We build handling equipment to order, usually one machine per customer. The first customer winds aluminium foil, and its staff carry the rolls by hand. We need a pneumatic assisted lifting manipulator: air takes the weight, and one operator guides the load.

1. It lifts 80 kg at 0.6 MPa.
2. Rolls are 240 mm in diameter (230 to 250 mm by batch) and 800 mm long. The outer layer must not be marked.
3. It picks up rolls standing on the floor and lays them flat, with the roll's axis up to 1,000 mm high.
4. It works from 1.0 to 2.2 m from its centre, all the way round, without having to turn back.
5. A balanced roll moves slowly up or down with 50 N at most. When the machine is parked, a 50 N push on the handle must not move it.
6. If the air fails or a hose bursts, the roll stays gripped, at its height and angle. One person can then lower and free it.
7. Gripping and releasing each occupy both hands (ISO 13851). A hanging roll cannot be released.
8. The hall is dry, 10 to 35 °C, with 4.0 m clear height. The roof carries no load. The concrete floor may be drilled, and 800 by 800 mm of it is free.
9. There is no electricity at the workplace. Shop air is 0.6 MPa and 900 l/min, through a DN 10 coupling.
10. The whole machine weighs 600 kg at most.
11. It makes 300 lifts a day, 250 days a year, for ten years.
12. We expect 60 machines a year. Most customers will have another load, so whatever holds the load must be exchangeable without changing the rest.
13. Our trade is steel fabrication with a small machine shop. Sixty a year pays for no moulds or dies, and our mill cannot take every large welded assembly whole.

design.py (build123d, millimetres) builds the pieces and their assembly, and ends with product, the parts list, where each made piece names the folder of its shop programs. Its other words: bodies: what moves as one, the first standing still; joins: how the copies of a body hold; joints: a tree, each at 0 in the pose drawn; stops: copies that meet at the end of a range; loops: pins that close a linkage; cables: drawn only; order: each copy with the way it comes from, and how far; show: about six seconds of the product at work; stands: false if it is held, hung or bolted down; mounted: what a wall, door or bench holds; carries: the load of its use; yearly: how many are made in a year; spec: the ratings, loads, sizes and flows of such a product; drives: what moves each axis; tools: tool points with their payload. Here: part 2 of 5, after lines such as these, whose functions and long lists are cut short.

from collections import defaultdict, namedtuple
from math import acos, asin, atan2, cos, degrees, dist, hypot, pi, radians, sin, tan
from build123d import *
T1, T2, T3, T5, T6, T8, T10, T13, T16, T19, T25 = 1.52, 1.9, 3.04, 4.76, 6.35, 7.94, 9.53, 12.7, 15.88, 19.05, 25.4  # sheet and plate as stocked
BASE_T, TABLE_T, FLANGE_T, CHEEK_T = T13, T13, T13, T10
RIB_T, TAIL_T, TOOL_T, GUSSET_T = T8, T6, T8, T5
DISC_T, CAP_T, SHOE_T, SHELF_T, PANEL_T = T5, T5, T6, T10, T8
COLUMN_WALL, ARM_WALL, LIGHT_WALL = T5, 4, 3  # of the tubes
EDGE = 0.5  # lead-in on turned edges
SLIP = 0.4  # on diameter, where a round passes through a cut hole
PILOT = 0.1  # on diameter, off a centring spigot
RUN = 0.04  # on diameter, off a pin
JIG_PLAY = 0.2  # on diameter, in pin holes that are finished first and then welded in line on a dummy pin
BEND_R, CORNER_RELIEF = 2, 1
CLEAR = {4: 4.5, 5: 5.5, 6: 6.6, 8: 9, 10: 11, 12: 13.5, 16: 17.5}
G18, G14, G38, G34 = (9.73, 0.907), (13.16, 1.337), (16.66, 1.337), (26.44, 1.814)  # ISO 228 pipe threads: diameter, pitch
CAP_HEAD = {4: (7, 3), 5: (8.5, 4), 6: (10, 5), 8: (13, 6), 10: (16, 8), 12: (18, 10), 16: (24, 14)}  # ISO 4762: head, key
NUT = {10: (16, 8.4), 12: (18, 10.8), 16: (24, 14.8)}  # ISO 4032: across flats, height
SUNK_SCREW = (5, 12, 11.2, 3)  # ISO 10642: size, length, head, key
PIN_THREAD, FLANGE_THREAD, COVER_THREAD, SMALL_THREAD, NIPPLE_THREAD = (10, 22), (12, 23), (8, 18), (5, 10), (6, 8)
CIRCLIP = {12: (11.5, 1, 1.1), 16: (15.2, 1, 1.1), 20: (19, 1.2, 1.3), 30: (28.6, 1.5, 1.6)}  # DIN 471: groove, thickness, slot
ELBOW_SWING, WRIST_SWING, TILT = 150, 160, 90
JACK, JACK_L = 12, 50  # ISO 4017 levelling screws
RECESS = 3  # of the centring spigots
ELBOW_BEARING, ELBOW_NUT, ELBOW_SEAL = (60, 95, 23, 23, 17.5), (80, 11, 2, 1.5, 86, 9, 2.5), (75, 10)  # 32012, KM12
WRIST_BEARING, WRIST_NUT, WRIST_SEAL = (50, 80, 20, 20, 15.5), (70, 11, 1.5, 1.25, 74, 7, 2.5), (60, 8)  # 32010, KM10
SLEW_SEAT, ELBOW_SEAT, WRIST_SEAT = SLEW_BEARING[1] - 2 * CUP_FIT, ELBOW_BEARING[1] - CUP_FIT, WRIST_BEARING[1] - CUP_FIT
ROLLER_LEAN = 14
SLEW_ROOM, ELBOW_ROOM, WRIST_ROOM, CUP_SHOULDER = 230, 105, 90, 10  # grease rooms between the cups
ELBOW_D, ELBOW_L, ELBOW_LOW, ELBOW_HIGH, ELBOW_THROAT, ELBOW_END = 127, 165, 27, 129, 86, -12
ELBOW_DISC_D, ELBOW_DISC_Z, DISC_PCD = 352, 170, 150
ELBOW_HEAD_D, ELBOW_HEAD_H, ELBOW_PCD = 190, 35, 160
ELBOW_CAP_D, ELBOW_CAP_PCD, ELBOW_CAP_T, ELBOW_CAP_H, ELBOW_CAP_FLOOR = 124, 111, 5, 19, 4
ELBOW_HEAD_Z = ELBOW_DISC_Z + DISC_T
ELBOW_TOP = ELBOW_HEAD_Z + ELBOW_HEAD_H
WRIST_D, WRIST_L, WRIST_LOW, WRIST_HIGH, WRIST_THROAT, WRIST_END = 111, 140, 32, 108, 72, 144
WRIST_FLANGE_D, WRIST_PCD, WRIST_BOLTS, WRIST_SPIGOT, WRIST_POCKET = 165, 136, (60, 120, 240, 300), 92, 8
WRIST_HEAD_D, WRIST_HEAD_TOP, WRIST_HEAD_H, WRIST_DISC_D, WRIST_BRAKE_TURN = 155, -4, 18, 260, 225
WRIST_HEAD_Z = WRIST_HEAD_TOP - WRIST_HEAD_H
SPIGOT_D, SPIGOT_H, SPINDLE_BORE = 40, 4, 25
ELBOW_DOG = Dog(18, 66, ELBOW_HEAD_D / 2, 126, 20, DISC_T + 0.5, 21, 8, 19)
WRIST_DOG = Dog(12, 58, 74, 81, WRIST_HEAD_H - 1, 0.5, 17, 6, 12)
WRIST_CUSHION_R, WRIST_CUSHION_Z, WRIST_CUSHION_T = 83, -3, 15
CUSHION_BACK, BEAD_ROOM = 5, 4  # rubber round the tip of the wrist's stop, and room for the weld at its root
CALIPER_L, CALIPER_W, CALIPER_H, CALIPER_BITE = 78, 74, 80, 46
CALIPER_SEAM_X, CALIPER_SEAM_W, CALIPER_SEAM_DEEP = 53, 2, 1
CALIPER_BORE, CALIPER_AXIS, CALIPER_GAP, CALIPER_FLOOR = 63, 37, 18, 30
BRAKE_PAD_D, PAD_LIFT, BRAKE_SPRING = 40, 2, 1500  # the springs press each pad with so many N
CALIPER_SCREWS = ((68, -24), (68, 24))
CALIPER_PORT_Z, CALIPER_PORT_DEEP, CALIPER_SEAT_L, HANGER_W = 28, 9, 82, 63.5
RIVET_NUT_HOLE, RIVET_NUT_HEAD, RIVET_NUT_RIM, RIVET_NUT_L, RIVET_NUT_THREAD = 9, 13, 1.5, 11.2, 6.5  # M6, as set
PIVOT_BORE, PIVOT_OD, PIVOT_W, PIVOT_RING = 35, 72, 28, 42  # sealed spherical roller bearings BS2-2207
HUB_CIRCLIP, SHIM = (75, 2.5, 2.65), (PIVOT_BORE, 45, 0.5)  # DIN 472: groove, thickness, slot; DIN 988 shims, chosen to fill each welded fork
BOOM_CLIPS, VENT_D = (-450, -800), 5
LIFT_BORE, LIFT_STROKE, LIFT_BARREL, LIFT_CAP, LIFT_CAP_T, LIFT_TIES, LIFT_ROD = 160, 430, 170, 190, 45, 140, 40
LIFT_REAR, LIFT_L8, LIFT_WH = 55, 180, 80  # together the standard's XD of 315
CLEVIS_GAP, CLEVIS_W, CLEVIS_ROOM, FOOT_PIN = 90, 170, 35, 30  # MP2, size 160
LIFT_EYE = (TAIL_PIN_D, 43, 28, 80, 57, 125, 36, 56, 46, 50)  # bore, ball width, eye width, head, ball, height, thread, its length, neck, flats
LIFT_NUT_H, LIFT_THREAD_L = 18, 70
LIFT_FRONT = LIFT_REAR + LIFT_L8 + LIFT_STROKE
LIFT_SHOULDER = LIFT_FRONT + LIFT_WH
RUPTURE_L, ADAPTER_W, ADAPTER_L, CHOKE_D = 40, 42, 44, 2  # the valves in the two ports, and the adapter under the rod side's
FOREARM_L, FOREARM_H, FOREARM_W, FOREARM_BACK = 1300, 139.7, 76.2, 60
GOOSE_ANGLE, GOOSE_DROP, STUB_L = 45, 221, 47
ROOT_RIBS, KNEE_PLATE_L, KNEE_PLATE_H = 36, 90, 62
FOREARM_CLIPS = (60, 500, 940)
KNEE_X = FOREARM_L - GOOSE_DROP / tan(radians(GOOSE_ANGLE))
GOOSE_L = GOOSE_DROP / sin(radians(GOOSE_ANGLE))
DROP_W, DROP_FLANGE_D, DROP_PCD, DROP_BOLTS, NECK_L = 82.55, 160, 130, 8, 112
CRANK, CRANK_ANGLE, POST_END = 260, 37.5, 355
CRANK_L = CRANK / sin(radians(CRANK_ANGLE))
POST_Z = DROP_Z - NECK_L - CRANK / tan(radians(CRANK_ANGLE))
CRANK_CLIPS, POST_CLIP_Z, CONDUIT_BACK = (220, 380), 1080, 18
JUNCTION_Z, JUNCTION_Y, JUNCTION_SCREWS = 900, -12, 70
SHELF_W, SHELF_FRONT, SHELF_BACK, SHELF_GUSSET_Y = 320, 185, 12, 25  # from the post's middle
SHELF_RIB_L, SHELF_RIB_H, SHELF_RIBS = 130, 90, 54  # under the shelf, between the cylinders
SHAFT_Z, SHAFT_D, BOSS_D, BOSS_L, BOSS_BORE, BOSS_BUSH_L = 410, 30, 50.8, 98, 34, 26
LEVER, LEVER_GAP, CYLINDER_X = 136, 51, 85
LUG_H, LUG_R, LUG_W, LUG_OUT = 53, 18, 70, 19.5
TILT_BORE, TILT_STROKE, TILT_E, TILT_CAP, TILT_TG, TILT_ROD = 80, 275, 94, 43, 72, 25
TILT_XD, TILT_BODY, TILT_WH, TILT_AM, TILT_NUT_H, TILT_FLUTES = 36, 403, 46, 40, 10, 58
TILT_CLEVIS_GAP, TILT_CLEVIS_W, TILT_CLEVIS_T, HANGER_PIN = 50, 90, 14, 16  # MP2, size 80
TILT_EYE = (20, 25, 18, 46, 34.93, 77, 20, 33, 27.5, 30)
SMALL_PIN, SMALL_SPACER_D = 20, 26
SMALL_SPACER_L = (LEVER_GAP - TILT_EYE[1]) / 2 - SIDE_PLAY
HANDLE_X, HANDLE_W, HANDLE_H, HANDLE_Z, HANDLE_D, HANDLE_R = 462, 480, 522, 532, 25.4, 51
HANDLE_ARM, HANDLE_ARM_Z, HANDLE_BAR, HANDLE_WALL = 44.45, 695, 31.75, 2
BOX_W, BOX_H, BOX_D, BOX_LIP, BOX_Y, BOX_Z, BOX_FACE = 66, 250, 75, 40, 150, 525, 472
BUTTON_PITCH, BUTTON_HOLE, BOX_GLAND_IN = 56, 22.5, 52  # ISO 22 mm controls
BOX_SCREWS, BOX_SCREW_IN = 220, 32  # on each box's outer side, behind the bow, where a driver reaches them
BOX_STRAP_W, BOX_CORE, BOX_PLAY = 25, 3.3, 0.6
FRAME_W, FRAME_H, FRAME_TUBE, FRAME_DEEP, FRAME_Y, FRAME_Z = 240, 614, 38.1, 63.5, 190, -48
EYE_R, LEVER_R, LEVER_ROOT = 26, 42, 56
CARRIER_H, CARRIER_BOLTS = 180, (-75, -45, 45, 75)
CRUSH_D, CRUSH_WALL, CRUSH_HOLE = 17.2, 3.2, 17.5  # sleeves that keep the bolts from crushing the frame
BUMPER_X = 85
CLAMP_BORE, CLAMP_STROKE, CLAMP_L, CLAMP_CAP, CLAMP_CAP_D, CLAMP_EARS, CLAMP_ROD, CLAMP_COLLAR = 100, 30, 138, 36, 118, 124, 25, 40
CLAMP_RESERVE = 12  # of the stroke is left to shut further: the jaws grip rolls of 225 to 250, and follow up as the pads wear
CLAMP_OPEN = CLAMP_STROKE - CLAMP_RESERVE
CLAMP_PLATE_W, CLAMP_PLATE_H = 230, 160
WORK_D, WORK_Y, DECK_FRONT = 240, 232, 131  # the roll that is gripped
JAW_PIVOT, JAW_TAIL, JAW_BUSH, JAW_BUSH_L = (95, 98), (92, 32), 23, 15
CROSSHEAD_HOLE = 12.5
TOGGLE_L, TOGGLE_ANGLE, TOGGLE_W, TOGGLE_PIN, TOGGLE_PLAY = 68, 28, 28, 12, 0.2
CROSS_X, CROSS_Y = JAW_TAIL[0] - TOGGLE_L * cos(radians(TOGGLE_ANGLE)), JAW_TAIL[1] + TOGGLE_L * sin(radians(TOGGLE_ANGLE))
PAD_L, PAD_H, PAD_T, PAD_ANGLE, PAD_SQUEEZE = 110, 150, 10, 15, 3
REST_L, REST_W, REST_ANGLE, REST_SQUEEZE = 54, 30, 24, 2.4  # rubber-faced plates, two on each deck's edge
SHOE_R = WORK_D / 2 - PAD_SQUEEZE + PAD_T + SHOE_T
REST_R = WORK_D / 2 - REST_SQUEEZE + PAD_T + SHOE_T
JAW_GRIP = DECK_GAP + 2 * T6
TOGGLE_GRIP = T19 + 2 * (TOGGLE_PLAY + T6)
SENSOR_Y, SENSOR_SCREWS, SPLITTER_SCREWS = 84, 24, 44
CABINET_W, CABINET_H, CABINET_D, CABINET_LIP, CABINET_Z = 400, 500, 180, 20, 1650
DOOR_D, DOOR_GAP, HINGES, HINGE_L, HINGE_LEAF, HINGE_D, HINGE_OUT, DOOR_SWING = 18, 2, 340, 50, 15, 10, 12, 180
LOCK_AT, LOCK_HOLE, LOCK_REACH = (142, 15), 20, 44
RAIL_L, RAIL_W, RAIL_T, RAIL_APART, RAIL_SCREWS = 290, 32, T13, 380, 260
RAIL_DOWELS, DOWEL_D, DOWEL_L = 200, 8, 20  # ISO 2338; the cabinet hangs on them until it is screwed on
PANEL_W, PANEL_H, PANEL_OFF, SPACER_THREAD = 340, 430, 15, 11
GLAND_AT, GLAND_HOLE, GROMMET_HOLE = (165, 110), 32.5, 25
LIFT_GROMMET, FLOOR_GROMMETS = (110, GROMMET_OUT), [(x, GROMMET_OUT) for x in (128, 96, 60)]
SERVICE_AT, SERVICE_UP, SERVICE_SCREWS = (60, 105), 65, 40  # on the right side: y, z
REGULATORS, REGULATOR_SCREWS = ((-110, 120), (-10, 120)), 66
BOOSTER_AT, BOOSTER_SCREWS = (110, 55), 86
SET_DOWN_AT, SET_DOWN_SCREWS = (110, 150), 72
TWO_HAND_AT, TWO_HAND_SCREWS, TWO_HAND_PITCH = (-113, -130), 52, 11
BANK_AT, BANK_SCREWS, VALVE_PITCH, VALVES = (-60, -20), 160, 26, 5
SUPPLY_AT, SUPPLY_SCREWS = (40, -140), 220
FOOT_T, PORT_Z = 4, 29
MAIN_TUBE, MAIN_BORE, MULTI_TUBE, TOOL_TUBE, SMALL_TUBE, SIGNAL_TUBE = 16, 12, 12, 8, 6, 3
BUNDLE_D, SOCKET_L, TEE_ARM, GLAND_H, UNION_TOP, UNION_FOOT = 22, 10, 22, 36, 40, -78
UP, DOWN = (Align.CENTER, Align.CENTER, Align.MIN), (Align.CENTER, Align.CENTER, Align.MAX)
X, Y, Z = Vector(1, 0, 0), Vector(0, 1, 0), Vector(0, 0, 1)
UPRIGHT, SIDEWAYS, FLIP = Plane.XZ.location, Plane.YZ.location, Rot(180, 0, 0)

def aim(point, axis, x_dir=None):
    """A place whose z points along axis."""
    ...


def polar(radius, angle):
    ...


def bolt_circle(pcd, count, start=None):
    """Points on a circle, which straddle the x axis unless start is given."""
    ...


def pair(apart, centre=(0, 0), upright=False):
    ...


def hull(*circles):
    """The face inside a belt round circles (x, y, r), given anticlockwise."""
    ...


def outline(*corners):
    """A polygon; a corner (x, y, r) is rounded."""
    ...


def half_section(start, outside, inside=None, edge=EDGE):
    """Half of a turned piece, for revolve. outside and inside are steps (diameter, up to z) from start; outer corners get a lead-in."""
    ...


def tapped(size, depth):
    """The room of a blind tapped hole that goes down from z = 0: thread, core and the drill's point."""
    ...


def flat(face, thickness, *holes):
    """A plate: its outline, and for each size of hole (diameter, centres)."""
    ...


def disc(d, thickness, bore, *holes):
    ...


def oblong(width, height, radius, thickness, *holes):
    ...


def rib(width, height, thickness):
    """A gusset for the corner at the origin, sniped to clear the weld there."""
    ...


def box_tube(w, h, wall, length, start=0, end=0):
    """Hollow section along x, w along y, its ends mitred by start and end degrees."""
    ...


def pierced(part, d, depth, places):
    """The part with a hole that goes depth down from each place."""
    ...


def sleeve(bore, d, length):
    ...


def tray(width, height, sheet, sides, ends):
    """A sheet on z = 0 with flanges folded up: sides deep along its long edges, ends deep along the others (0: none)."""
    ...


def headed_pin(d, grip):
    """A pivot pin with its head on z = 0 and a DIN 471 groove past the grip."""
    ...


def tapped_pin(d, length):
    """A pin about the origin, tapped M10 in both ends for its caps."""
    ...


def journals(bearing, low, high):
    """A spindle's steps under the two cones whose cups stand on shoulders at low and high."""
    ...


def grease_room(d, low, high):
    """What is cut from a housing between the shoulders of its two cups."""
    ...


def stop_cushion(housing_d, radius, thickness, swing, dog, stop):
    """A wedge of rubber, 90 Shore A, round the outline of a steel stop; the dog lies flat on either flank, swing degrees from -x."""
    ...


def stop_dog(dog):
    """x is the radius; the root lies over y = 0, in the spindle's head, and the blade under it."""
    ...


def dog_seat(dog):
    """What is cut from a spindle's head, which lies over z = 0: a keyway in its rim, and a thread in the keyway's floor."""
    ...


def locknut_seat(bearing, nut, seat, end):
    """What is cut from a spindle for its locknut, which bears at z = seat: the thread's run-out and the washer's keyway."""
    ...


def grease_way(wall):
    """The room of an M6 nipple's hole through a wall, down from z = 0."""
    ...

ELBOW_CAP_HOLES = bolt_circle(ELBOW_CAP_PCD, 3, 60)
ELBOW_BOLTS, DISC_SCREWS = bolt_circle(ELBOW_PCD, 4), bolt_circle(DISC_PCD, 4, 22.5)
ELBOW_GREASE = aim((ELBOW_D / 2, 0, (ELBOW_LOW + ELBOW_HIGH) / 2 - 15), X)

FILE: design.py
def make_elbow_housing():
    with BuildPart() as housing:
        revolve(half_section(0, [(ELBOW_D, ELBOW_L)], [(ELBOW_SEAT, ELBOW_LOW), (ELBOW_THROAT, ELBOW_HIGH), (ELBOW_SEAT, ELBOW_L)], 1), Axis.Z)
        add(grease_room(ELBOW_ROOM, ELBOW_LOW, ELBOW_HIGH), mode=Mode.SUBTRACT)
        with Locations(*[Pos(p) * FLIP for p in ELBOW_CAP_HOLES]):
            add(tapped(*SMALL_THREAD), mode=Mode.SUBTRACT)
        with Locations(ELBOW_GREASE):
            add(grease_way((ELBOW_D - ELBOW_ROOM) / 2), mode=Mode.SUBTRACT)
    return housing.part


def make_elbow_spindle():
    # Seats for two 32012 cones and a KM12 nut
    bore, _, width = ELBOW_BEARING[:3]
    with BuildPart() as spindle:
        steps = [(bore, ELBOW_LOW - width), *journals(ELBOW_BEARING, ELBOW_LOW, ELBOW_HIGH), (ELBOW_SEAL[0], ELBOW_HEAD_Z), (ELBOW_HEAD_D, ELBOW_TOP), (SPIGOT_D - PILOT, ELBOW_TOP + SPIGOT_H)]
        revolve(half_section(ELBOW_END, steps, [(SPINDLE_BORE, ELBOW_TOP + SPIGOT_H)], 1.5), Axis.Z)
        add(locknut_seat(ELBOW_BEARING, ELBOW_NUT, ELBOW_LOW - width, ELBOW_END), mode=Mode.SUBTRACT)
        with Locations((0, 0, ELBOW_HEAD_Z)):
            add(dog_seat(ELBOW_DOG), mode=Mode.SUBTRACT)
        with Locations(*ELBOW_BOLTS):
            Hole(12 / 2)
        with Locations(*[Pos(*p, ELBOW_HEAD_Z) * FLIP for p in DISC_SCREWS]):
            add(tapped(*SMALL_THREAD), mode=Mode.SUBTRACT)
    return spindle.part


def make_elbow_disc():
    # Its screws are sunk, to pass over the stop's cushion
    size, _, head, _ = SUNK_SCREW
    with BuildPart() as plate:
        add(disc(ELBOW_DISC_D, DISC_T, ELBOW_SEAL[0] + SLIP))
        with BuildSketch(Pos((ELBOW_DOG.heel + ELBOW_DOG.root) / 2, 0)):
            RectangleRounded(ELBOW_DOG.root - ELBOW_DOG.heel + 4, ELBOW_DOG.t + 2 * SLIP, 1)  # lets the dog through
        extrude(amount=DISC_T, mode=Mode.SUBTRACT)
        with Locations(*[Pos(p) * FLIP for p in DISC_SCREWS]):
            CounterSinkHole(CLEAR[size] / 2, head / 2, counter_sink_angle=90)
    return plate.part


def make_elbow_cap():
    """Keeps the grease in, under the locknut."""
    room = ELBOW_NUT[4] + 2
    with BuildPart() as cap:
        revolve(half_section(-ELBOW_CAP_H, [(room + 8, -ELBOW_CAP_T), (ELBOW_CAP_D, 0), (ELBOW_SEAT - PILOT, 2)], [(0, ELBOW_CAP_FLOOR - ELBOW_CAP_H), (room, 2)]), Axis.Z)
        with Locations(*ELBOW_CAP_HOLES):
            Hole(CLEAR[5] / 2)
    return cap.part


# ================================================================ forearm and wrist
FOREARM_CLIP_PLACES = [aim((FOREARM_BACK + x, FOREARM_H / 2, 0), Y, X) for x in FOREARM_CLIPS]
GOOSE_CLIP = aim((GOOSE_L * 0.6, FOREARM_H / 2, 0), Y, X)
WRIST_HOLES, DROP_HOLES = [polar(WRIST_PCD / 2, a) for a in WRIST_BOLTS], bolt_circle(DROP_PCD, DROP_BOLTS)
WRIST_GREASE = aim((0, WRIST_D / 2, WRIST_L / 2), Y)
WRIST_BRAKE_R, WRIST_BRAKE_Z = WRIST_DISC_D / 2 - CALIPER_BITE, WRIST_HEAD_Z - DISC_T / 2


def make_forearm_flange():
    return disc(ELBOW_HEAD_D, FLANGE_T, SPIGOT_D, (CLEAR[12], ELBOW_BOLTS))


def make_forearm_tube():
    return pierced(box_tube(FOREARM_H, FOREARM_W, ARM_WALL, FOREARM_BACK + KNEE_X, 0, GOOSE_ANGLE / 2), 5, 2 * ARM_WALL, FOREARM_CLIP_PLACES)


def make_gooseneck():
    return pierced(box_tube(FOREARM_H, FOREARM_W, ARM_WALL, GOOSE_L, -GOOSE_ANGLE / 2, (90 - GOOSE_ANGLE) / 2), 5, 2 * ARM_WALL, [GOOSE_CLIP])


def make_gooseneck_stub():
    return box_tube(FOREARM_H, FOREARM_W, ARM_WALL, STUB_L, (GOOSE_ANGLE - 90) / 2)


def make_forearm_end():
    return oblong(FOREARM_W - ARM_WALL, FOREARM_H - ARM_WALL, 1.5 * ARM_WALL, T5)


def make_knee_plate():
    """Doubles each side of the forearm across its mitre; drawn about the knee."""
    mitre = 90 - GOOSE_ANGLE / 2
    return flat(outline((-KNEE_PLATE_L, 0, 4), (*polar(-KNEE_PLATE_H, mitre), 4), (*polar(KNEE_PLATE_L, -GOOSE_ANGLE), 4), (*polar(KNEE_PLATE_H, mitre), 4)), T3)


def make_gooseneck_rib():
    return rib(40, 95, RIB_T)


def make_gooseneck_flange():
    with BuildPart() as flange:
        add(disc(WRIST_FLANGE_D, FLANGE_T, SPIGOT_D / 2, (CLEAR[10], WRIST_HOLES)))
        Hole(WRIST_SPIGOT / 2, WRIST_POCKET)  # centres the housing and clears the spindle's end
    return flange.part


def make_wrist_housing():
    top = WRIST_L + RECESS
    with BuildPart() as housing:
        revolve(half_section(0, [(WRIST_D, WRIST_L - FLANGE_T), (WRIST_FLANGE_D, WRIST_L), (WRIST_SPIGOT - PILOT, top)],
                             [(WRIST_SEAT, WRIST_LOW), (WRIST_THROAT, WRIST_HIGH), (WRIST_SEAT, top)], 1), Axis.Z)
        add(grease_room(WRIST_ROOM, WRIST_LOW, WRIST_HIGH), mode=Mode.SUBTRACT)
        with Locations(*WRIST_HOLES):
            Hole(CLEAR[10] / 2)
        with Locations(WRIST_GREASE):
            add(grease_way((WRIST_D - WRIST_ROOM) / 2), mode=Mode.SUBTRACT)
    return housing.part


def make_wrist_stop():
    # A rib on the housing, under the brake's bracket; its shoulder keeps the cushion off the weld there
    length, height = WRIST_CUSHION_R - WRIST_D / 2, WRIST_BRAKE_Z + CALIPER_H / 2 - WRIST_CUSHION_Z
    tip, shoulder = length - CUSHION_BACK, height - WRIST_CUSHION_T
    return flat(outline((0, 4), (4, 0), (length, 0), (length, shoulder), (tip, shoulder), (tip, height), (0, height)), T8)


def make_wrist_cushion():
    # Shut in by the spindle's head, the bracket and the caliper's nose
    with BuildSketch() as stop:
        Rectangle(2 * (WRIST_CUSHION_R - CUSHION_BACK), T8)
        with Locations((WRIST_D / 2, 0)):
            Circle(T8 / 2 + BEAD_ROOM)
    return stop_cushion(WRIST_D, WRIST_CUSHION_R, WRIST_CUSHION_T, WRIST_SWING, WRIST_DOG, stop.sketch)


def make_wrist_dog():
    return stop_dog(WRIST_DOG)


def make_wrist_bracket():
    tip, half = WRIST_BRAKE_R + CALIPER_SEAT_L, CALIPER_W / 2
    with BuildSketch() as rim:
        add(outline((WRIST_D * 0.42, -half), (tip, -half, 5), (tip, half, 5), (WRIST_D * 0.42, half)))
        Circle(WRIST_D / 2, mode=Mode.SUBTRACT)
    return flat(rim.sketch, T10, (CLEAR[8], [(WRIST_BRAKE_R + x, y) for x, y in CALIPER_SCREWS]))


def make_wrist_spindle():
    # Seats for two 32010 cones and a KM10 nut
    bore, _, width = WRIST_BEARING[:3]
    with BuildPart() as spindle:
        steps = [(SPIGOT_D - PILOT, WRIST_HEAD_Z), (WRIST_HEAD_D, WRIST_HEAD_TOP), (WRIST_SEAL[0], WRIST_LOW - width), *journals(WRIST_BEARING, WRIST_LOW, WRIST_HIGH), (bore, WRIST_END)]
        revolve(half_section(WRIST_HEAD_Z - DISC_T - SPIGOT_H, steps, [(SPINDLE_BORE, WRIST_END)], 1.2), Axis.Z)
        add(locknut_seat(WRIST_BEARING, WRIST_NUT, WRIST_HIGH + width, WRIST_END), mode=Mode.SUBTRACT)
        with Locations(Pos(0, 0, WRIST_HEAD_TOP) * FLIP):
            add(dog_seat(WRIST_DOG), mode=Mode.SUBTRACT)
        with Locations(*DROP_HOLES):
            Hole(8 / 2)
    return spindle.part


def make_wrist_disc():
    return disc(WRIST_DISC_D, DISC_T, SPIGOT_D + SLIP, (CLEAR[8], DROP_HOLES))


# ================================================================ drop arm and handle
CRANK_CLIP_PLACES = [Pos(x, 0, DROP_W / 2) for x in CRANK_CLIPS]
POST_CLIP = Pos(POST_Z - POST_CLIP_Z, CONDUIT_BACK, DROP_W / 2)
JUNCTION_HOLES = [Pos(x, y, DROP_W / 2) for x, y in pair(JUNCTION_SCREWS, (POST_Z - JUNCTION_Z, JUNCTION_Y))]
HANDLE_ARM_L = HANDLE_X - HANDLE_BAR / 2 - DROP_W / 2
HANDLE_BAR_L = HANDLE_H + HANDLE_D + 6
HANDLE_LEG = HANDLE_W / 2 - HANDLE_BAR / 2
ARM_VENT, BAR_VENT = aim((30, -HANDLE_ARM / 2, 0), -Y), Pos(60, 0, -HANDLE_BAR / 2) * FLIP
BOW_VENTS = [aim((x, HANDLE_BAR / 2, 0), Y) for x, _ in pair(HANDLE_H, (HANDLE_BAR_L / 2, 0))]
BUTTONS = [(0, (1.5 - k) * BUTTON_PITCH) for k in range(4)]
BOX_STRAP_L = BOX_Y + BOX_W / 2 - 10 - HANDLE_BAR / 2
BOX_COVER_W, BOX_COVER_H, BOX_COVER_D = BOX_W + BOX_PLAY + 2 * T2, BOX_H - 1, BOX_D - T2 - BEND_R
BOX_GLAND, BOX_GLAND_HOLE = aim((0, -BOX_H / 2, BOX_GLAND_IN), -Y), 20.5


def make_drop_flange():
    return disc(DROP_FLANGE_D, FLANGE_T, SPIGOT_D, (CLEAR[8], DROP_HOLES))


def make_drop_neck():
    return box_tube(DROP_W, DROP_W, ARM_WALL, NECK_L, 0, CRANK_ANGLE / 2)


def make_drop_rib():
    return rib(35, 85, T6)


def make_drop_crank():
    return pierced(box_tube(DROP_W, DROP_W, ARM_WALL, CRANK_L, -CRANK_ANGLE / 2, -CRANK_ANGLE / 2), 5, 2 * ARM_WALL, CRANK_CLIP_PLACES)


def make_post():
    with BuildPart() as post:
        add(pierced(box_tube(DROP_W, DROP_W, ARM_WALL, POST_Z - POST_END, CRANK_ANGLE / 2), 5, 2 * ARM_WALL, [POST_CLIP, *JUNCTION_HOLES]))
        with Locations((POST_Z - SHAFT_Z, 0)):
            Cylinder((BOSS_D + PILOT) / 2, DROP_W, mode=Mode.SUBTRACT)
    return post.part


def make_post_end():
    return oblong(DROP_W - ARM_WALL, DROP_W - ARM_WALL, 1.5 * ARM_WALL, T5)


def make_tilt_boss():
    # Takes two flanged bushes
    return sleeve(BOSS_BORE, BOSS_D, BOSS_L)


def make_shelf():
    """Drawn about the post's middle; the tilt cylinders hang under it."""
    half, post = SHELF_W / 2, DROP_W / 2 + SLIP / 2
    return flat(outline((-half, -SHELF_FRONT, 8), (half, -SHELF_FRONT, 8), (half, -SHELF_BACK - 45), (half - 20, -SHELF_BACK), (post, -SHELF_BACK), (post, -post, 2 * ARM_WALL),
                        (-post, -post, 2 * ARM_WALL), (-post, -SHELF_BACK), (20 - half, -SHELF_BACK), (-half, -SHELF_BACK - 45)), SHELF_T)


def make_shelf_gusset():
    return rib(95, 50, RIB_T)


def make_shelf_rib():
    """Takes the tilt cylinders' pull from the shelf into the post's corners."""
    return rib(SHELF_RIB_L, SHELF_RIB_H, RIB_T)


def make_cylinder_lug():
    return flat(hull((0, 0, LUG_R), (LUG_W / 2, LUG_H, 0), (-LUG_W / 2, LUG_H, 0)), T10, (HANGER_PIN + JIG_PLAY, [(0, 0)]))


def make_handle_arm():
    return pierced(box_tube(HANDLE_ARM, HANDLE_ARM, LIGHT_WALL, HANDLE_ARM_L), VENT_D, 2 * LIGHT_WALL, [ARM_VENT])


def make_handle_bar():
    # The bows are vented into it for welding
    bar = pierced(box_tube(HANDLE_BAR, HANDLE_BAR, LIGHT_WALL, HANDLE_BAR_L), VENT_D, 2 * LIGHT_WALL, [BAR_VENT])
    return pierced(bar, VENT_D, HANDLE_BAR, BOW_VENTS)


def make_handle_bar_end():
    return oblong(HANDLE_BAR - LIGHT_WALL, HANDLE_BAR - LIGHT_WALL, 1.5 * LIGHT_WALL, T3)


def make_handle_bow():
    """Half of the loop, with its open ends at x = 0."""
    with BuildPart() as bow:
        with BuildLine() as path:
            FilletPolyline((0, -HANDLE_H / 2), (HANDLE_LEG, -HANDLE_H / 2), (HANDLE_LEG, HANDLE_H / 2), (0, HANDLE_H / 2), radius=HANDLE_R)
        with BuildSketch(Plane((0, -HANDLE_H / 2, 0), z_dir=X)):
            Circle(HANDLE_D / 2)
            Circle(HANDLE_D / 2 - HANDLE_WALL, mode=Mode.SUBTRACT)
        sweep(path=path.line)
    return bow.part


def make_box_strap():
    return oblong(BOX_STRAP_W, BOX_STRAP_L, 2, T5)


def box_screws(out, deep=BOX_SCREW_IN):
    return [aim((out, y, deep), X) for y in (-BOX_SCREWS / 2, BOX_SCREWS / 2)]


def make_button_box():
    """Its face lies on z = 0; a gland goes into its lower end, and either side takes the cover's screws."""
    box = pierced(tray(BOX_W, BOX_H, T2, BOX_LIP, BOX_D - T2), BUTTON_HOLE, T2, [Pos(*p, T2) for p in BUTTONS])
    box = pierced(box, BOX_GLAND_HOLE, T2, [BOX_GLAND])
    return pierced(box, BOX_CORE, T2, [Rot(0, 0, turn) * hole for turn in (0, 180) for hole in box_screws(BOX_W / 2)])


def make_button_box_cover():
    return pierced(tray(BOX_COVER_W, BOX_COVER_H, T2, BOX_COVER_D, 0), CLEAR[4], T2, box_screws(BOX_COVER_W / 2, BOX_D - BOX_SCREW_IN))


# ================================================================ tilting head and clamps
UPRIGHT_L, CROSS_RAIL_L = FRAME_H - FRAME_TUBE, FRAME_W - FRAME_TUBE
CARRIER_HOLES = [(x, y) for x in (-CROSS_RAIL_L / 2, CROSS_RAIL_L / 2) for y in CARRIER_BOLTS]
UPRIGHT_HOLES = [Pos(UPRIGHT_L / 2 + y, 0, FRAME_DEEP / 2) for y in CARRIER_BOLTS]
BUMPER_HOLE = aim((CROSS_RAIL_L / 2 + BUMPER_X, FRAME_TUBE / 2, 0), Y)
CLAMP_SCREWS = [(x, y) for x in (-CLAMP_EARS / 2, CLAMP_EARS / 2) for y in (-CLAMP_EARS / 2, CLAMP_EARS / 2)]
CROSSHEAD_SCREW = aim((0, TOGGLE_W / 2, T19 / 2), Y)
DECK_PIVOTS, SENSOR_HOLES = pair(2 * JAW_PIVOT[0], (0, JAW_PIVOT[1])), pair(SENSOR_SCREWS, (0, SENSOR_Y))
LEVER_SPAN = 2 * CYLINDER_X + LEVER_GAP + 2 * TOOL_T
SHOE = Pos(0, WORK_Y) * Rot(0, 0, PAD_ANGLE) * Pos(SHOE_R, 0)  # the middle of the right shoe's back; x points away from the work
RESTS = [Pos(0, WORK_Y) * Rot(0, 0, turn - 90) * Pos(REST_R, 0) for turn in (REST_ANGLE, -REST_ANGLE)]  # the same for a deck's two rest plates


def make_tilt_lever():
    root = FRAME_Y - TOOL_T
    with BuildSketch() as rim:
        add(hull((-LEVER, -LEVER, EYE_R), (0, 0, LEVER_R)))
        add(hull((0, 0, LEVER_R), (-LEVER / 2, FRAME_Z - LEVER_ROOT / 2, 0), (root, FRAME_Z - LEVER_ROOT / 2, 0), (root, FRAME_Z + LEVER_ROOT / 2, 0)))
        fillet(rim.vertices().sort_by_distance((-LEVER / 5, FRAME_Z - LEVER_ROOT / 2))[0], 60)
    return flat(rim.sketch, TOOL_T, (SHAFT_D + JIG_PLAY, [(0, 0)]), (SMALL_PIN + JIG_PLAY, [(-LEVER, -LEVER)]))


def make_lever_carrier():
    return oblong(FRAME_W + 10, CARRIER_H, 8, TOOL_T, (CLEAR[10], CARRIER_HOLES), (5, pair(SPLITTER_SCREWS)))


def make_tilt_shaft():
    return tapped_pin(SHAFT_D - RUN, LEVER_SPAN)


def make_eye_pin():
    return headed_pin(SMALL_PIN, LEVER_GAP + 2 * TOOL_T)


def make_hanger_pin():
    return headed_pin(HANGER_PIN, TILT_CLEVIS_W)


def make_jaw_pin():
    return headed_pin(SMALL_PIN, JAW_GRIP)


def make_small_spacer():
    return sleeve(SMALL_PIN + SLIP, SMALL_SPACER_D, SMALL_SPACER_L)


def make_frame_upright():
    return pierced(box_tube(FRAME_TUBE, FRAME_DEEP, LIGHT_WALL, UPRIGHT_L, -45, 45), CRUSH_HOLE, FRAME_DEEP, UPRIGHT_HOLES)


def make_crush_sleeve():
    return disc(CRUSH_D, FRAME_DEEP, CRUSH_D - 2 * CRUSH_WALL)


def make_frame_rail():
    # The hole takes the bumper's rivet nut in the upper rail, and vents the frame in the lower
    return pierced(box_tube(FRAME_TUBE, FRAME_DEEP, LIGHT_WALL, CROSS_RAIL_L, -45, 45), RIVET_NUT_HOLE, 2 * LIGHT_WALL, [BUMPER_HOLE])


def make_clamp_plate():
    return oblong(CLAMP_PLATE_W, CLAMP_PLATE_H, 8, TOOL_T, (CLAMP_COLLAR + SLIP, [(0, 0)]), (CLEAR[10], CLAMP_SCREWS))


def make_clamp_deck():
    """Carries the jaws' pivots; its hollow edge stays clear of the work, and is notched for two rest plates."""
    half, ear = CLAMP_PLATE_W / 2 - 5, JAW_PIVOT[0] + 27
    with BuildSketch() as rim:
        add(outline((-half, TOOL_T), (half, TOOL_T), (ear, JAW_PIVOT[1] - 10, 30), (ear, DECK_FRONT, 27), (-ear, DECK_FRONT, 27), (-ear, JAW_PIVOT[1] - 10, 30)))
        with Locations((0, WORK_Y)):
            Circle(WORK_D / 2 + PAD_T, mode=Mode.SUBTRACT)
        with Locations(*RESTS):
            Rectangle(2 * SHOE_T, REST_L + SLIP, align=(Align.MAX, Align.CENTER), mode=Mode.SUBTRACT)
    return flat(rim.sketch, T6, (SMALL_PIN + JIG_PLAY, DECK_PIVOTS), (4, SENSOR_HOLES))


def make_jaw():
    """The right jaw, in the clamp's own coordinates."""
    heel, toe, tip, knuckle = (tuple((SHOE * Pos(p)).position)[:2] for p in ((0, -PAD_L / 2 - 3), (0, PAD_L / 2 - 15), (16, PAD_L / 2 - 15), (36, -PAD_L / 2 - 15)))
    x, y = JAW_PIVOT
    with BuildSketch() as rim:
        add(hull((*JAW_TAIL, TOGGLE_W / 2 + 2), (x, y, 27)))
        add(outline((x - 22, y + 13), (x + 22, y - 13), (*knuckle, 60), (*tip, 8), toe, heel))
    return flat(rim.sketch, T19, (JAW_BUSH, [JAW_PIVOT]), (TOGGLE_PIN, [JAW_TAIL]))


def make_jaw_shoe():
    return oblong(PAD_L, PAD_H, 12, SHOE_T)


def make_jaw_pad():
    return oblong(PAD_L, PAD_H, 12, PAD_T)


def make_rest_plate():
    return oblong(REST_L, REST_W, 3, SHOE_T)


def make_rest_pad():
    return oblong(REST_L, REST_W, 3, PAD_T)


def make_crosshead():
    # On the clamp's rod, between both toggles
    head = oblong(2 * CROSS_X + TOGGLE_W, TOGGLE_W, 8, T19, (TOGGLE_PIN, pair(2 * CROSS_X)))
    return pierced(head, CROSSHEAD_HOLE, TOGGLE_W, [CROSSHEAD_SCREW])


def make_toggle_link():
    return flat(hull((0, 0, TOGGLE_W / 2), (TOGGLE_L, 0, TOGGLE_W / 2)), T6, (TOGGLE_PIN, [(0, 0), (TOGGLE_L, 0)]))


def make_toggle_pin():
    return headed_pin(TOGGLE_PIN, TOGGLE_GRIP)


# ================================================================ cabinet
CABINET_SCREWS = [(x, y) for x in (-RAIL_SCREWS / 2, RAIL_SCREWS / 2) for y in (-RAIL_APART / 2, RAIL_APART / 2)]
CABINET_DOWELS = pair(RAIL_DOWELS, (0, RAIL_APART / 2))
SERVICE_HOLES = [aim((CABINET_W / 2, y, SERVICE_AT[1]), X) for _, y in pair(SERVICE_SCREWS, (0, SERVICE_AT[0] + SERVICE_UP), True)]
PANEL_SCREWS = ([p for at in REGULATORS for p in pair(REGULATOR_SCREWS, at)] + pair(BOOSTER_SCREWS, BOOSTER_AT) + pair(SET_DOWN_SCREWS, SET_DOWN_AT)
                + pair(BANK_SCREWS, BANK_AT) + pair(SUPPLY_SCREWS, SUPPLY_AT) + pair(TWO_HAND_SCREWS, TWO_HAND_AT))

def make_cabinet_wrap():
    """Back, both sides and the lips that the door shuts on."""
    half, lip, outer = CABINET_W / 2, CABINET_W / 2 - CABINET_LIP, T1 + BEND_R
    right = [(half, 0, outer), (half, CABINET_D, outer), (lip, CABINET_D), (lip, CABINET_D - T1), (half - T1, CABINET_D - T1, BEND_R), (half - T1, T1, BEND_R)]
    with BuildPart() as wrap:
        with BuildSketch(Plane.XZ):
            add(outline(*right, *[(-c[0], *c[1:]) for c in right[::-1]]))
        extrude(amount=CABINET_H / 2, both=True)
        with Locations(*CABINET_SCREWS, *CABINET_DOWELS):
            Hole(CLEAR[8] / 2, 2 * T1)
        with Locations(*SERVICE_HOLES):
            Hole(CLEAR[6] / 2, 2 * T1)
    return wrap.part


def cabinet_end(*holes):
    """Welded into an end of the wrap; y runs out from the cabinet's back."""
    half = CABINET_W / 2 - T1 - 0.1
    return flat(outline((-half, T1 + 0.1, BEND_R), (half, T1 + 0.1, BEND_R), (half, CABINET_D - T1 - 0.1, BEND_R), (-half, CABINET_D - T1 - 0.1, BEND_R)), T1, *holes)


def make_cabinet_roof():
    return cabinet_end((GLAND_HOLE, [GLAND_AT]), (GROMMET_HOLE, [LIFT_GROMMET]))


def make_cabinet_floor():
    return cabinet_end((GROMMET_HOLE, FLOOR_GROMMETS))


def make_cabinet_door():
    """Its face lies on z = 0, the flanges point into the cabinet."""
    return pierced(tray(CABINET_W, CABINET_H, T1, DOOR_D, DOOR_D), LOCK_HOLE, T1, [Pos(LOCK_AT[0], -LOCK_AT[1], T1)])


def make_valve_panel():
    # Inside the cabinet
    return oblong(PANEL_W, PANEL_H, 8, PANEL_T, (CLEAR[8], CABINET_SCREWS), (5, PANEL_SCREWS))


# ================================================================ bought: fasteners
def prism(flats, low, high):
    """A hexagon on the z axis."""
    with BuildPart() as bar:
        with BuildSketch(Plane.XY.offset(low)):
            RegularPolygon(flats / 2, 6, major_radius=False)
        extrude(amount=high - low)
    return bar.part


def turned(start, outside, inside=None, edge=EDGE):
    with BuildPart() as piece:
        revolve(half_section(start, outside, inside, edge), Axis.Z)
    return piece.part


def make_cap_screw(size, length):
    head, key = CAP_HEAD[size]
    with BuildPart() as screw:
        add(turned(-length, [(size, 0), (head, size)]))
        add(prism(key, size / 2, size), mode=Mode.SUBTRACT)
    return screw.part


def make_sunk_screw(size, length, head, key):
    with BuildPart() as screw:
        add(turned(-length, [(size, 0)]))
        Cone(size / 2, head / 2, (head - size) / 2, align=DOWN)
        add(prism(key, -0.4 * size, 0), mode=Mode.SUBTRACT)
    return screw.part


def make_pan_screw(size, length, head, height):
    with BuildPart() as screw:
        add(turned(-length, [(size, 0), (head, height)], edge=0.8))
        with Locations((0, 0, height)):
            Box(head / 2, 1, height, mode=Mode.SUBTRACT)
            Box(1, head / 2, height, mode=Mode.SUBTRACT)
    return screw.part


def make_set_screw(size, length):
    with BuildPart() as screw:
        add(turned(-length, [(size, 0)]))
        add(prism(size / 2, -size / 2, 0), mode=Mode.SUBTRACT)
    return screw.part


def make_levelling_screw():
    with BuildPart() as screw:
        add(turned(-JACK_L, [(JACK, 0)]))
        add(prism(NUT[JACK][0], 0, 7.5))
    return screw.part


def make_nut(size, flats, height):
    with BuildPart() as nut:
        add(prism(flats, 0, height))
        add(turned(0, [(flats * 1.17, height)], [(size, height)], 0.04 * flats), mode=Mode.INTERSECT)
    return nut.part


def make_stiff_nut():
    """ISO 7040 M10: a nut of full height, with a nylon ring on top."""
    flats, height = NUT[10]
    with BuildPart() as nut:
        add(make_nut(10, flats, height))
        add(turned(height, [(flats - 1, height + 3.5)], [(10, height + 3.5)], 1))
    return nut.part


def make_panel_spacer():
    """Its stud screws the cabinet to a rail, and its head takes a screw of the valve panel."""
    with BuildPart() as spacer:
        add(turned(-SPACER_THREAD, [(8, 0)]))
        add(prism(13, 0, PANEL_OFF))
        with Locations((0, 0, PANEL_OFF)):
            Hole(4, SPACER_THREAD)
    return spacer.part


def make_rivet_nut():
    """The tube's wall lies under z = 0; the fold that setting makes behind it is left out."""
    return turned(-RIVET_NUT_L, [(RIVET_NUT_HOLE, 0), (RIVET_NUT_HEAD, RIVET_NUT_RIM)], [(6, RIVET_NUT_THREAD - RIVET_NUT_L), (7.2, RIVET_NUT_RIM)], 0.3)


def make_washer(bore, d, thickness):
    return disc(d, thickness, bore)


def make_circlip(shaft):
    """DIN 471, as it sits in its groove."""
    floor, thickness, _ = CIRCLIP[shaft]
    back, lug = 0.9 + 0.085 * shaft, 2.2 + 0.09 * shaft
    with BuildPart() as ring:
        with BuildSketch():
            with Locations((0, 0.2 * back)):
                Circle(floor / 2 + 0.8 * back)
            Rectangle(2.9 * lug, floor, align=(Align.CENTER, Align.MAX))
            Circle(floor / 2 + lug, mode=Mode.INTERSECT)
            Circle(floor / 2, mode=Mode.SUBTRACT)
            Rectangle(0.9 * lug, floor, align=(Align.CENTER, Align.MAX), mode=Mode.SUBTRACT)
            with Locations(*pair(1.9 * lug, (0, -(floor + lug) / 2 + 0.2 * lug))):
                Circle(0.22 * lug, mode=Mode.SUBTRACT)
        extrude(amount=thickness)
    return ring.part


def make_hub_circlip():
    """DIN 472, as it sits in its groove."""
    d, thickness, _ = HUB_CIRCLIP
    lugs = [polar(d / 2 - 4.5, angle) for angle in (-70, -110)]
    with BuildPart() as ring:
        with BuildSketch():
            Circle(d / 2)
            with Locations((0, -1.5)):
                Circle(d / 2 - 4.9, mode=Mode.SUBTRACT)
            with Locations(*lugs):
                Circle(4)
                Circle(1.5, mode=Mode.SUBTRACT)
            Rectangle(16, d, align=(Align.CENTER, Align.MAX), mode=Mode.SUBTRACT)
        extrude(amount=thickness)
    return ring.part


# ================================================================ bought: bearings, seals and buffers
def raceways(bearing):
    """Of a taper roller bearing: its rollers' diameter and half angle, the height where the cones meet, and the distance from there."""
    bore, d, width, cone, _ = bearing
    roller, pitch_r = 0.235 * (d - bore), (bore + d) / 4
    reach = pitch_r / sin(radians(ROLLER_LEAN))
    return roller, asin(roller / 2 / reach), width - 0.53 * cone - reach * cos(radians(ROLLER_LEAN)), reach


def make_bearing_cup(bearing):
    """Its back lies on z = 0."""
    _, half, apex, _ = raceways(bearing)
    slope, cup = tan(radians(ROLLER_LEAN) + half), bearing[4]
    with BuildPart() as ring:
        add(turned(0, [(bearing[1], cup)]))
        Cone(0.04 - apex * slope, 0.04 + (cup - apex) * slope, cup, align=UP, mode=Mode.SUBTRACT)
    return ring.part


def make_bearing_cone(bearing):
    """Inner ring, rollers and cage, as they lie in the cup."""
    bore, d, width, cone, _ = bearing
    roller, half, apex, reach = raceways(bearing)
    slope, long, count = tan(radians(ROLLER_LEAN) - half), 0.68 * cone, int(1.35 * (bore + d) / roller)
    low, high = width - 0.87 * cone, width - 0.19 * cone
    r_low, r_high = (low - apex) * slope + 0.05, (high - apex) * slope + 0.05
    cage, flare = (bore + d) / 4 + 0.2 * roller, 0.41 * cone * tan(radians(ROLLER_LEAN))
    with BuildPart() as ring:
        with Locations((0, 0, (low + high) / 2)):
            Cone(cage - flare, cage + flare, 0.82 * cone)
            Cone(cage - flare - 0.12 * roller, cage + flare - 0.12 * roller, 0.82 * cone, mode=Mode.SUBTRACT)
        with Locations(*[Rot(0, 0, 360 * k / count) * Pos(0, 0, apex) * Rot(0, ROLLER_LEAN, 0) * Pos(0, 0, reach) for k in range(count)]):
            Cone((reach - long / 2) * tan(half), (reach + long / 2) * tan(half), long)
        with BuildSketch(Plane.XZ):
            Polygon((bore / 2, width - cone), (r_low + 0.12 * roller, width - cone), (r_low + 0.12 * roller, low), (r_low, low), (r_high, high),
                    (r_high + 0.35 * roller, high), (r_high + 0.35 * roller, width), (bore / 2, width), align=None)
        revolve(axis=Axis.Z)
    return ring.part


def make_pivot_inner_ring():
    return turned(0, [(PIVOT_RING, 4), (PIVOT_RING + 5, PIVOT_W - 4), (PIVOT_RING, PIVOT_W)], [(PIVOT_BORE, PIVOT_W)])


def make_pivot_outer_ring():
    """Its two rows of rollers and its seals are drawn solid with it."""
    land, lip = PIVOT_OD - 8, PIVOT_RING + 0.1
    return turned(0, [(PIVOT_OD, PIVOT_W)], [(land, 0.6), (lip, 3.95), (lip + 5, PIVOT_W - 3.95), (lip, PIVOT_W - 0.6), (land, PIVOT_W)])


def make_locknut(bearing, nut):
    """DIN 981; the washer lies on its z = 0."""
    d, height, *_, key_w, key_deep = nut
    with BuildPart() as ring:
        add(turned(0, [(d, height)], [(bearing[0], height)], 1))
        with PolarLocations(d / 2, 4):
            Box(2 * key_deep + 2, key_w, 2 * height, mode=Mode.SUBTRACT)
    return ring.part


def make_tab_washer(bearing, nut):
    """DIN 5406: its key lies in the spindle, and one tab is bent into the nut."""
    d, height, _, thickness, outside, key_w, key_deep = nut
    with BuildPart() as washer:
        with BuildSketch():
            Circle(d / 2 - key_deep)
            with PolarLocations(outside / 2 - key_w / 2, 15, 12):
                Rectangle(key_w, key_w - 2)
            Circle(bearing[0] / 2 + 0.1, mode=Mode.SUBTRACT)
            with Locations((bearing[0] / 2, 0)):
                Rectangle(2 * key_deep - 0.6, key_w - 0.4)
        extrude(amount=thickness)
        with Locations((key_deep - d / 2 - thickness / 2 + 0.5, 0)):
            Box(thickness, key_w - 2, thickness + height / 2, align=UP)
    return washer.part


def make_shaft_seal(seal, d):
    """DIN 3760 A; its air side lies on z = 0. Its sprung lip is drawn as the shaft spreads it"""
    shaft, width = seal
    case = [(0.93, 0), (1, 0.1), (1, 0.9), (0.93, 1), (0.76, 1), (0.72, 0.95), (0.72, 0.28)]
    lip = [(0.3, 0.28), (0.25, 0.42), (0.4, 0.6), (0.4, 0.88), (0.3, 0.95), (0.23, 0.95), (0, 0.72), (0.2, 0.28), (0.22, 0)]
    with BuildPart() as ring:
        with BuildSketch(Plane.XZ):
            Polygon(*[(shaft / 2 + a * (d - shaft) / 2, b * width) for a, b in case], *[(shaft / 2 + a * width, b * width) for a, b in lip], align=None)
        revolve(axis=Axis.Z)
    return ring.part


def make_grease_nipple():
    with BuildPart() as nipple:
        add(turned(-5.5, [(6, 3), (4.9, 6.5), (6.5, 8.5), (4, 10.5)], [(2.5, 9), (0, 10.5)]))
        add(prism(7, 0, 3))
    return nipple.part


def make_flanged_bush():
    # Wrapped bushes are sold oversize for an H7 bore, and are drawn as pressed in
    wall = (BOSS_BORE - SHAFT_D) / 2
    return turned(wall - BOSS_BUSH_L, [(BOSS_BORE, 0), (BOSS_BORE + 4 * wall, wall)], [(SHAFT_D, wall)])


def make_buffer_plate(buffer):
    d, _, stud, length = buffer
    return turned(-length, [(stud, 0), (d, 2)])


def make_buffer_rubber(buffer):
    d, height, *_ = buffer
    with BuildPart() as rubber:
        with Locations((0, 0, 2)):
            Cylinder(d / 2, height - 2, align=UP)
        fillet(rubber.edges().group_by(Axis.Z)[-1], d / 8)
    return rubber.part


def make_rod_eye(eye):
    """The ball's bore runs along y, the shank points down."""
    _, _, width, head, ball, height, thread, deep, neck, flats = eye
    with BuildPart() as body:
        with Locations(UPRIGHT):
            Cylinder(head / 2, width)
        fillet(body.edges().filter_by(GeomType.CIRCLE), 0.15 * width)
        with Locations((0, 0, -height)):
            Cylinder(neck / 2, height - (ball + head) / 4, align=UP)
            add(prism(flats, 0, thread / 2))
            Cylinder(thread / 2, deep, align=UP, mode=Mode.SUBTRACT)
        Sphere(ball / 2 + 0.03, mode=Mode.SUBTRACT)
    return body.part


def make_eye_ball(eye):
    bore, width, _, _, d, *_ = eye
    with BuildPart() as ball:
        Sphere(d / 2)
        Box(d, width, d, mode=Mode.INTERSECT)
        with Locations(UPRIGHT):
            Cylinder(bore / 2, width, mode=Mode.SUBTRACT)
    return ball.part


# ================================================================ bought: cylinders and brakes
LIFT_PORTS = [aim((0, LIFT_CAP / 2, z), Y, -Z) for z in (LIFT_REAR + LIFT_CAP_T / 2, LIFT_FRONT - LIFT_CAP_T / 2)]
LIFT_TIE_HOLES = [(x, y) for x in (-LIFT_TIES / 2, LIFT_TIES / 2) for y in (-LIFT_TIES / 2, LIFT_TIES / 2)]
LIFT_TIE_L, LIFT_SPIGOT = LIFT_FRONT - LIFT_REAR - LIFT_CAP_T + 28, 6
TILT_PORT_Z = (TILT_XD + TILT_CAP / 2, TILT_XD + TILT_BODY - TILT_CAP / 2)
TILT_SCREWS = [(x, y) for x in (-TILT_TG / 2, TILT_TG / 2) for y in (-TILT_TG / 2, TILT_TG / 2)]
TILT_SHOULDER = TILT_XD + TILT_BODY + TILT_WH
CLAMP_PORTS = [aim((0, CLAMP_CAP_D / 2, z), Y, -Z) for z in (-CLAMP_CAP / 2, CLAMP_CAP / 2 - CLAMP_L)]
CLAMP_SHOULDER = CROSS_Y - TOGGLE_W / 2
LIFT_TUBE, CLAMP_TUBE = (LIFT_BARREL, LIFT_TIES / 2), (CLAMP_BORE + 10, CLAMP_EARS / 2)  # what a piston switch is set on: barrel, and tie rod off its axis
CALIPER_PORT = aim((CALIPER_L, 0, -CALIPER_PORT_Z), X, Z)
PORT_DEEP = 12


def clevis(gap, width, radius, height, pin):
    """Two ears round the y axis, which reach up to height."""
    with BuildPart() as ears:
        with BuildSketch(Plane.XZ):
            add(hull((0, 0, radius), (1.3 * radius, height, 0), (-1.3 * radius, height, 0)))
            Circle(pin / 2, mode=Mode.SUBTRACT)
        extrude(amount=width / 2, both=True)
        Box(4 * radius, gap, 2 * height, mode=Mode.SUBTRACT)
    return ears.part


def make_lift_barrel():
    high = LIFT_FRONT - LIFT_CAP_T
    return turned(LIFT_REAR + LIFT_CAP_T, [(LIFT_BARREL, high)], [(LIFT_BORE, high)])


def make_lift_tie_rod():
    """With its nut, which bears on z = 0."""
    with BuildPart() as rod:
        add(turned(-LIFT_TIE_L, [(16, 10)]))
        add(prism(NUT[16][0], 0, 8))
    return rod.part


def make_lift_rear_cap():
    top = LIFT_REAR + LIFT_CAP_T
    with BuildPart() as cap:
        with Locations((0, 0, LIFT_REAR)):
            add(oblong(LIFT_CAP, LIFT_CAP, 14, LIFT_CAP_T))
        add(turned(top, [(LIFT_BORE, top + LIFT_SPIGOT)]))
        with Locations((0, 0, CLEVIS_ROOM)):
            add(oblong(CLEVIS_W + 10, CLEVIS_W + 10, 14, LIFT_REAR - CLEVIS_ROOM))
        add(clevis(CLEVIS_GAP, CLEVIS_W, FOOT_PIN, CLEVIS_ROOM, FOOT_PIN))
        with Locations(*[(*p, top) for p in LIFT_TIE_HOLES]):
            Hole(8, 34)
    return pierced(cap.part, G34[0], PORT_DEEP + 4, LIFT_PORTS[:1])


def make_lift_front_cap():
    under = LIFT_FRONT - LIFT_CAP_T
    with BuildPart() as cap:
        with Locations((0, 0, under)):
            add(oblong(LIFT_CAP, LIFT_CAP, 14, LIFT_CAP_T, (CLEAR[16], LIFT_TIE_HOLES)))
        add(turned(under - LIFT_SPIGOT, [(LIFT_BORE, LIFT_FRONT), (LIFT_ROD + 25, LIFT_FRONT + 25)]))
        Hole(LIFT_ROD / 2 + 0.1, 2 * LIFT_FRONT)
    return pierced(cap.part, G34[0], PORT_DEEP + 4, LIFT_PORTS[1:])


def make_lift_rod():
    """Drawn right in."""
    low = LIFT_REAR + LIFT_CAP_T + LIFT_SPIGOT
    return turned(low, [(LIFT_BORE - 0.2, LIFT_FRONT - LIFT_CAP_T - LIFT_SPIGOT - LIFT_STROKE), (LIFT_ROD, LIFT_SHOULDER), (LIFT_EYE[6], LIFT_SHOULDER + LIFT_THREAD_L)], edge=1)


def make_tilt_cylinder():
    front = TILT_XD + TILT_BODY
    with BuildPart() as body:
        with Locations((0, 0, TILT_XD), (0, 0, front - TILT_CAP)):
            add(oblong(TILT_E, TILT_E, 9, TILT_CAP))
        with BuildSketch(Plane.XY.offset(TILT_XD + TILT_CAP)):
            RectangleRounded(TILT_E - 3, TILT_E - 3, 11)
            with Locations(*pair(TILT_E - 3)):
                Rectangle(6, 5, mode=Mode.SUBTRACT)  # sensor slots
            with GridLocations(TILT_FLUTES, TILT_E - 3, 2, 2):
                Rectangle(3, 3, mode=Mode.SUBTRACT)  # flutes
            Circle(TILT_BORE / 2, mode=Mode.SUBTRACT)
        extrude(amount=TILT_BODY - 2 * TILT_CAP)
        add(turned(front, [(TILT_ROD + 20, front + TILT_WH - 12)]))
        with Locations((0, 0, front)):
            Hole(TILT_ROD / 2 + 0.1, TILT_CAP)
        with Locations(*[aim((0, TILT_E / 2, z), Y) for z in TILT_PORT_Z]):
            Hole(G38[0] / 2, PORT_DEEP)
        with Locations(*[aim((-0.3 * TILT_E, TILT_E / 2, z), Y) for z in TILT_PORT_Z]):
            Hole(3, 2)  # cushion screws
        with Locations(*[(*p, TILT_XD) for p in TILT_SCREWS]):
            Hole(5, 20)
    return body.part


def make_tilt_clevis():
    """ISO 15552 MP2, screwed to the rear cap; its pin runs along x."""
    with BuildPart() as mount:
        with Locations((0, 0, TILT_XD - TILT_CLEVIS_T)):
            add(oblong(TILT_E, TILT_E, 9, TILT_CLEVIS_T, (CLEAR[10], TILT_SCREWS)))
        add(clevis(TILT_CLEVIS_GAP, TILT_CLEVIS_W, HANGER_PIN + 1, TILT_XD - TILT_CLEVIS_T, HANGER_PIN), rotation=(0, 0, 90))
    return mount.part


def make_tilt_rod():
    """Drawn right in."""
    return turned(TILT_XD + TILT_CAP, [(TILT_BORE - 0.2, TILT_XD + TILT_BODY - TILT_CAP - TILT_STROKE), (TILT_ROD, TILT_SHOULDER), (TILT_EYE[6], TILT_SHOULDER + TILT_AM)], edge=1)


def make_clamp_cylinder():
    """Its front face lies on z = 0; tie rods join the ears of its two caps."""
    with BuildPart() as body:
        with BuildSketch(Plane.XY.offset(-CLAMP_CAP), Plane.XY.offset(-CLAMP_L)):
            Circle(CLAMP_CAP_D / 2)
            Rectangle(24, CLAMP_CAP_D)  # port pads
            for turn in (45, 135):
                SlotCenterToCenter(hypot(CLAMP_EARS, CLAMP_EARS), 24, rotation=turn)
        extrude(amount=CLAMP_CAP)
        add(turned(CLAMP_CAP - CLAMP_L, [(CLAMP_TUBE[0], -CLAMP_CAP)], [(CLAMP_BORE, -CLAMP_CAP)]))
        with Locations(*[(*p, -CLAMP_CAP) for p in CLAMP_SCREWS]):
            Cylinder(5, CLAMP_L - CLAMP_CAP + 4, align=DOWN)
        Cylinder(CLAMP_COLLAR / 2, 6, align=UP)
        Hole(CLAMP_ROD / 2 + 0.1, CLAMP_CAP)
        with Locations(*CLAMP_SCREWS):
            Hole(5, 24)
        with Locations(*CLAMP_PORTS):
            Hole(G14[0] / 2, PORT_DEEP)
    return body.part


def make_clamp_rod():
    """Drawn as it grips the usual roll, with its piston well off the rear cap."""
    return turned(CLAMP_CAP - CLAMP_L + CLAMP_RESERVE, [(CLAMP_BORE - 0.2, -CLAMP_CAP - CLAMP_OPEN), (CLAMP_ROD, CLAMP_SHOULDER)], [(0, CLAMP_SHOULDER - 26), (12, CLAMP_SHOULDER)])


def make_caliper():
    """The disc runs in z = 0, its axis lies toward -x; the two jaws meet the back block at an upright seam."""
    with BuildPart() as body:
        with BuildSketch():
            add(outline((0, -CALIPER_W / 2, 18), (CALIPER_L, -CALIPER_W / 2, 3), (CALIPER_L, CALIPER_W / 2, 3), (0, CALIPER_W / 2, 18)))
        extrude(amount=CALIPER_H / 2, both=True)
        with BuildSketch(Plane.YZ.offset(CALIPER_SEAM_X)):
            Rectangle(CALIPER_W, CALIPER_H)
            offset(amount=-CALIPER_SEAM_DEEP, mode=Mode.SUBTRACT)
        extrude(amount=CALIPER_SEAM_W / 2, both=True, mode=Mode.SUBTRACT)
        Box(2 * (CALIPER_BITE + 4), CALIPER_W, CALIPER_GAP, mode=Mode.SUBTRACT)
        with Locations(*[(CALIPER_AXIS, 0, s * (CALIPER_FLOOR + CALIPER_GAP / 2) / 2) for s in (-1, 1)]):
            Cylinder(CALIPER_BORE / 2, CALIPER_FLOOR - CALIPER_GAP / 2, mode=Mode.SUBTRACT)
        with Locations(*[(*p, CALIPER_H / 2) for p in CALIPER_SCREWS]):
            Hole(4, 20)
        with Locations(CALIPER_PORT):
            Hole(G18[0] / 2, CALIPER_PORT_DEEP)
    return body.part


def make_brake_piston():
    """With its friction pad, as the air holds it off the disc."""
    face = CALIPER_GAP / 2 + PAD_LIFT + 1
    with BuildPart() as piston:
        add(turned(face, [(CALIPER_BORE - 0.2, CALIPER_FLOOR)]))
        with Locations((CALIPER_BITE - BRAKE_PAD_D / 2 - CALIPER_AXIS, 0, face)):
            Cylinder(BRAKE_PAD_D / 2, face - DISC_T / 2 - PAD_LIFT, align=DOWN)
    return piston.part


# ================================================================ bought: fittings, valves and their ports
def side_port(tube, way, wall, aside=0):
    """A port is a tube's size and a place at its mouth, whose z points out. This one is on a valve's side."""
    return tube, aim(way * (wall + SOCKET_L) + (X if way.Y else Y) * aside + Z * PORT_Z, way)


TEE_PORTS = [aim(way * TEE_ARM, way) for way in (-X, X, Z)]
TEE_PILOTS = [aim((x, 6 + SOCKET_L, 0), Y) for x in (-6, 6)]
BLOCKING_PORTS = [(MAIN_TUBE, aim((50, 0, 34), X)), (SMALL_TUBE, Pos(0, 0, 62 + SOCKET_L)), (SIGNAL_TUBE, aim((0, 17 + SOCKET_L, 54), Y))]  # line, pilot in and on
ADAPTER_PORTS = [aim(way * ADAPTER_W / 2 + Z * ADAPTER_L / 2, way, Z) for way in (Y, -Y, X)]  # load sensor, gauge, lowering valve
LOAD_SENSOR_PORTS = [(SIGNAL_TUBE, aim((13 + SOCKET_L, 0, z), X)) for z in (17, 29)]
REGULATOR_PORTS = [side_port(SMALL_TUBE, -X, 25, 30), side_port(SMALL_TUBE, X, 25, 30), side_port(SMALL_TUBE, -Y, 45)]  # supply in and on, set pressure
BOOSTER_PORTS = [side_port(MAIN_TUBE, -Y, 35), side_port(MAIN_TUBE, Y, 35), side_port(SMALL_TUBE, -X, 35, -22)]  # supply, cylinder, pilot
SET_DOWN_PORTS = [side_port(MAIN_TUBE, -Y, 25), side_port(MAIN_TUBE, Y, 25), side_port(SIGNAL_TUBE, -X, 28, 16)]  # booster, cylinder, pilot
TWO_HAND_PORTS = [side_port(SIGNAL_TUBE, Y, 25, k * TWO_HAND_PITCH) for k in (-1, 0, 1)]  # grip or unload, both, enable
BANK_W = VALVES * VALVE_PITCH + 12
BANK_PORTS = [side_port(SMALL_TUBE, Y, 50, -50), side_port(SMALL_TUBE, Y, 50, 50), side_port(SMALL_TUBE, X, BANK_W / 2, 38),  # empty pressure, loaded pressure, to the booster
              side_port(TOOL_TUBE, -Y, 50, 20), side_port(SMALL_TUBE, -Y, 50, 55), side_port(BUNDLE_D, X, BANK_W / 2, -30),  # supply, slew brakes, to the arm
              side_port(SIGNAL_TUBE, -Y, 50, 40), side_port(SIGNAL_TUBE, X, BANK_W / 2, 25),  # run signal, bleed
              side_port(SIGNAL_TUBE, -Y, 50, -20), side_port(SIGNAL_TUBE, -Y, 50, 5),  # set down, supply good
              *[side_port(SIGNAL_TUBE, -Y, 50, TWO_HAND_AT[0] - BANK_AT[0] + k * TWO_HAND_PITCH) for k in (-1, 0, 1)]]  # two-hand block
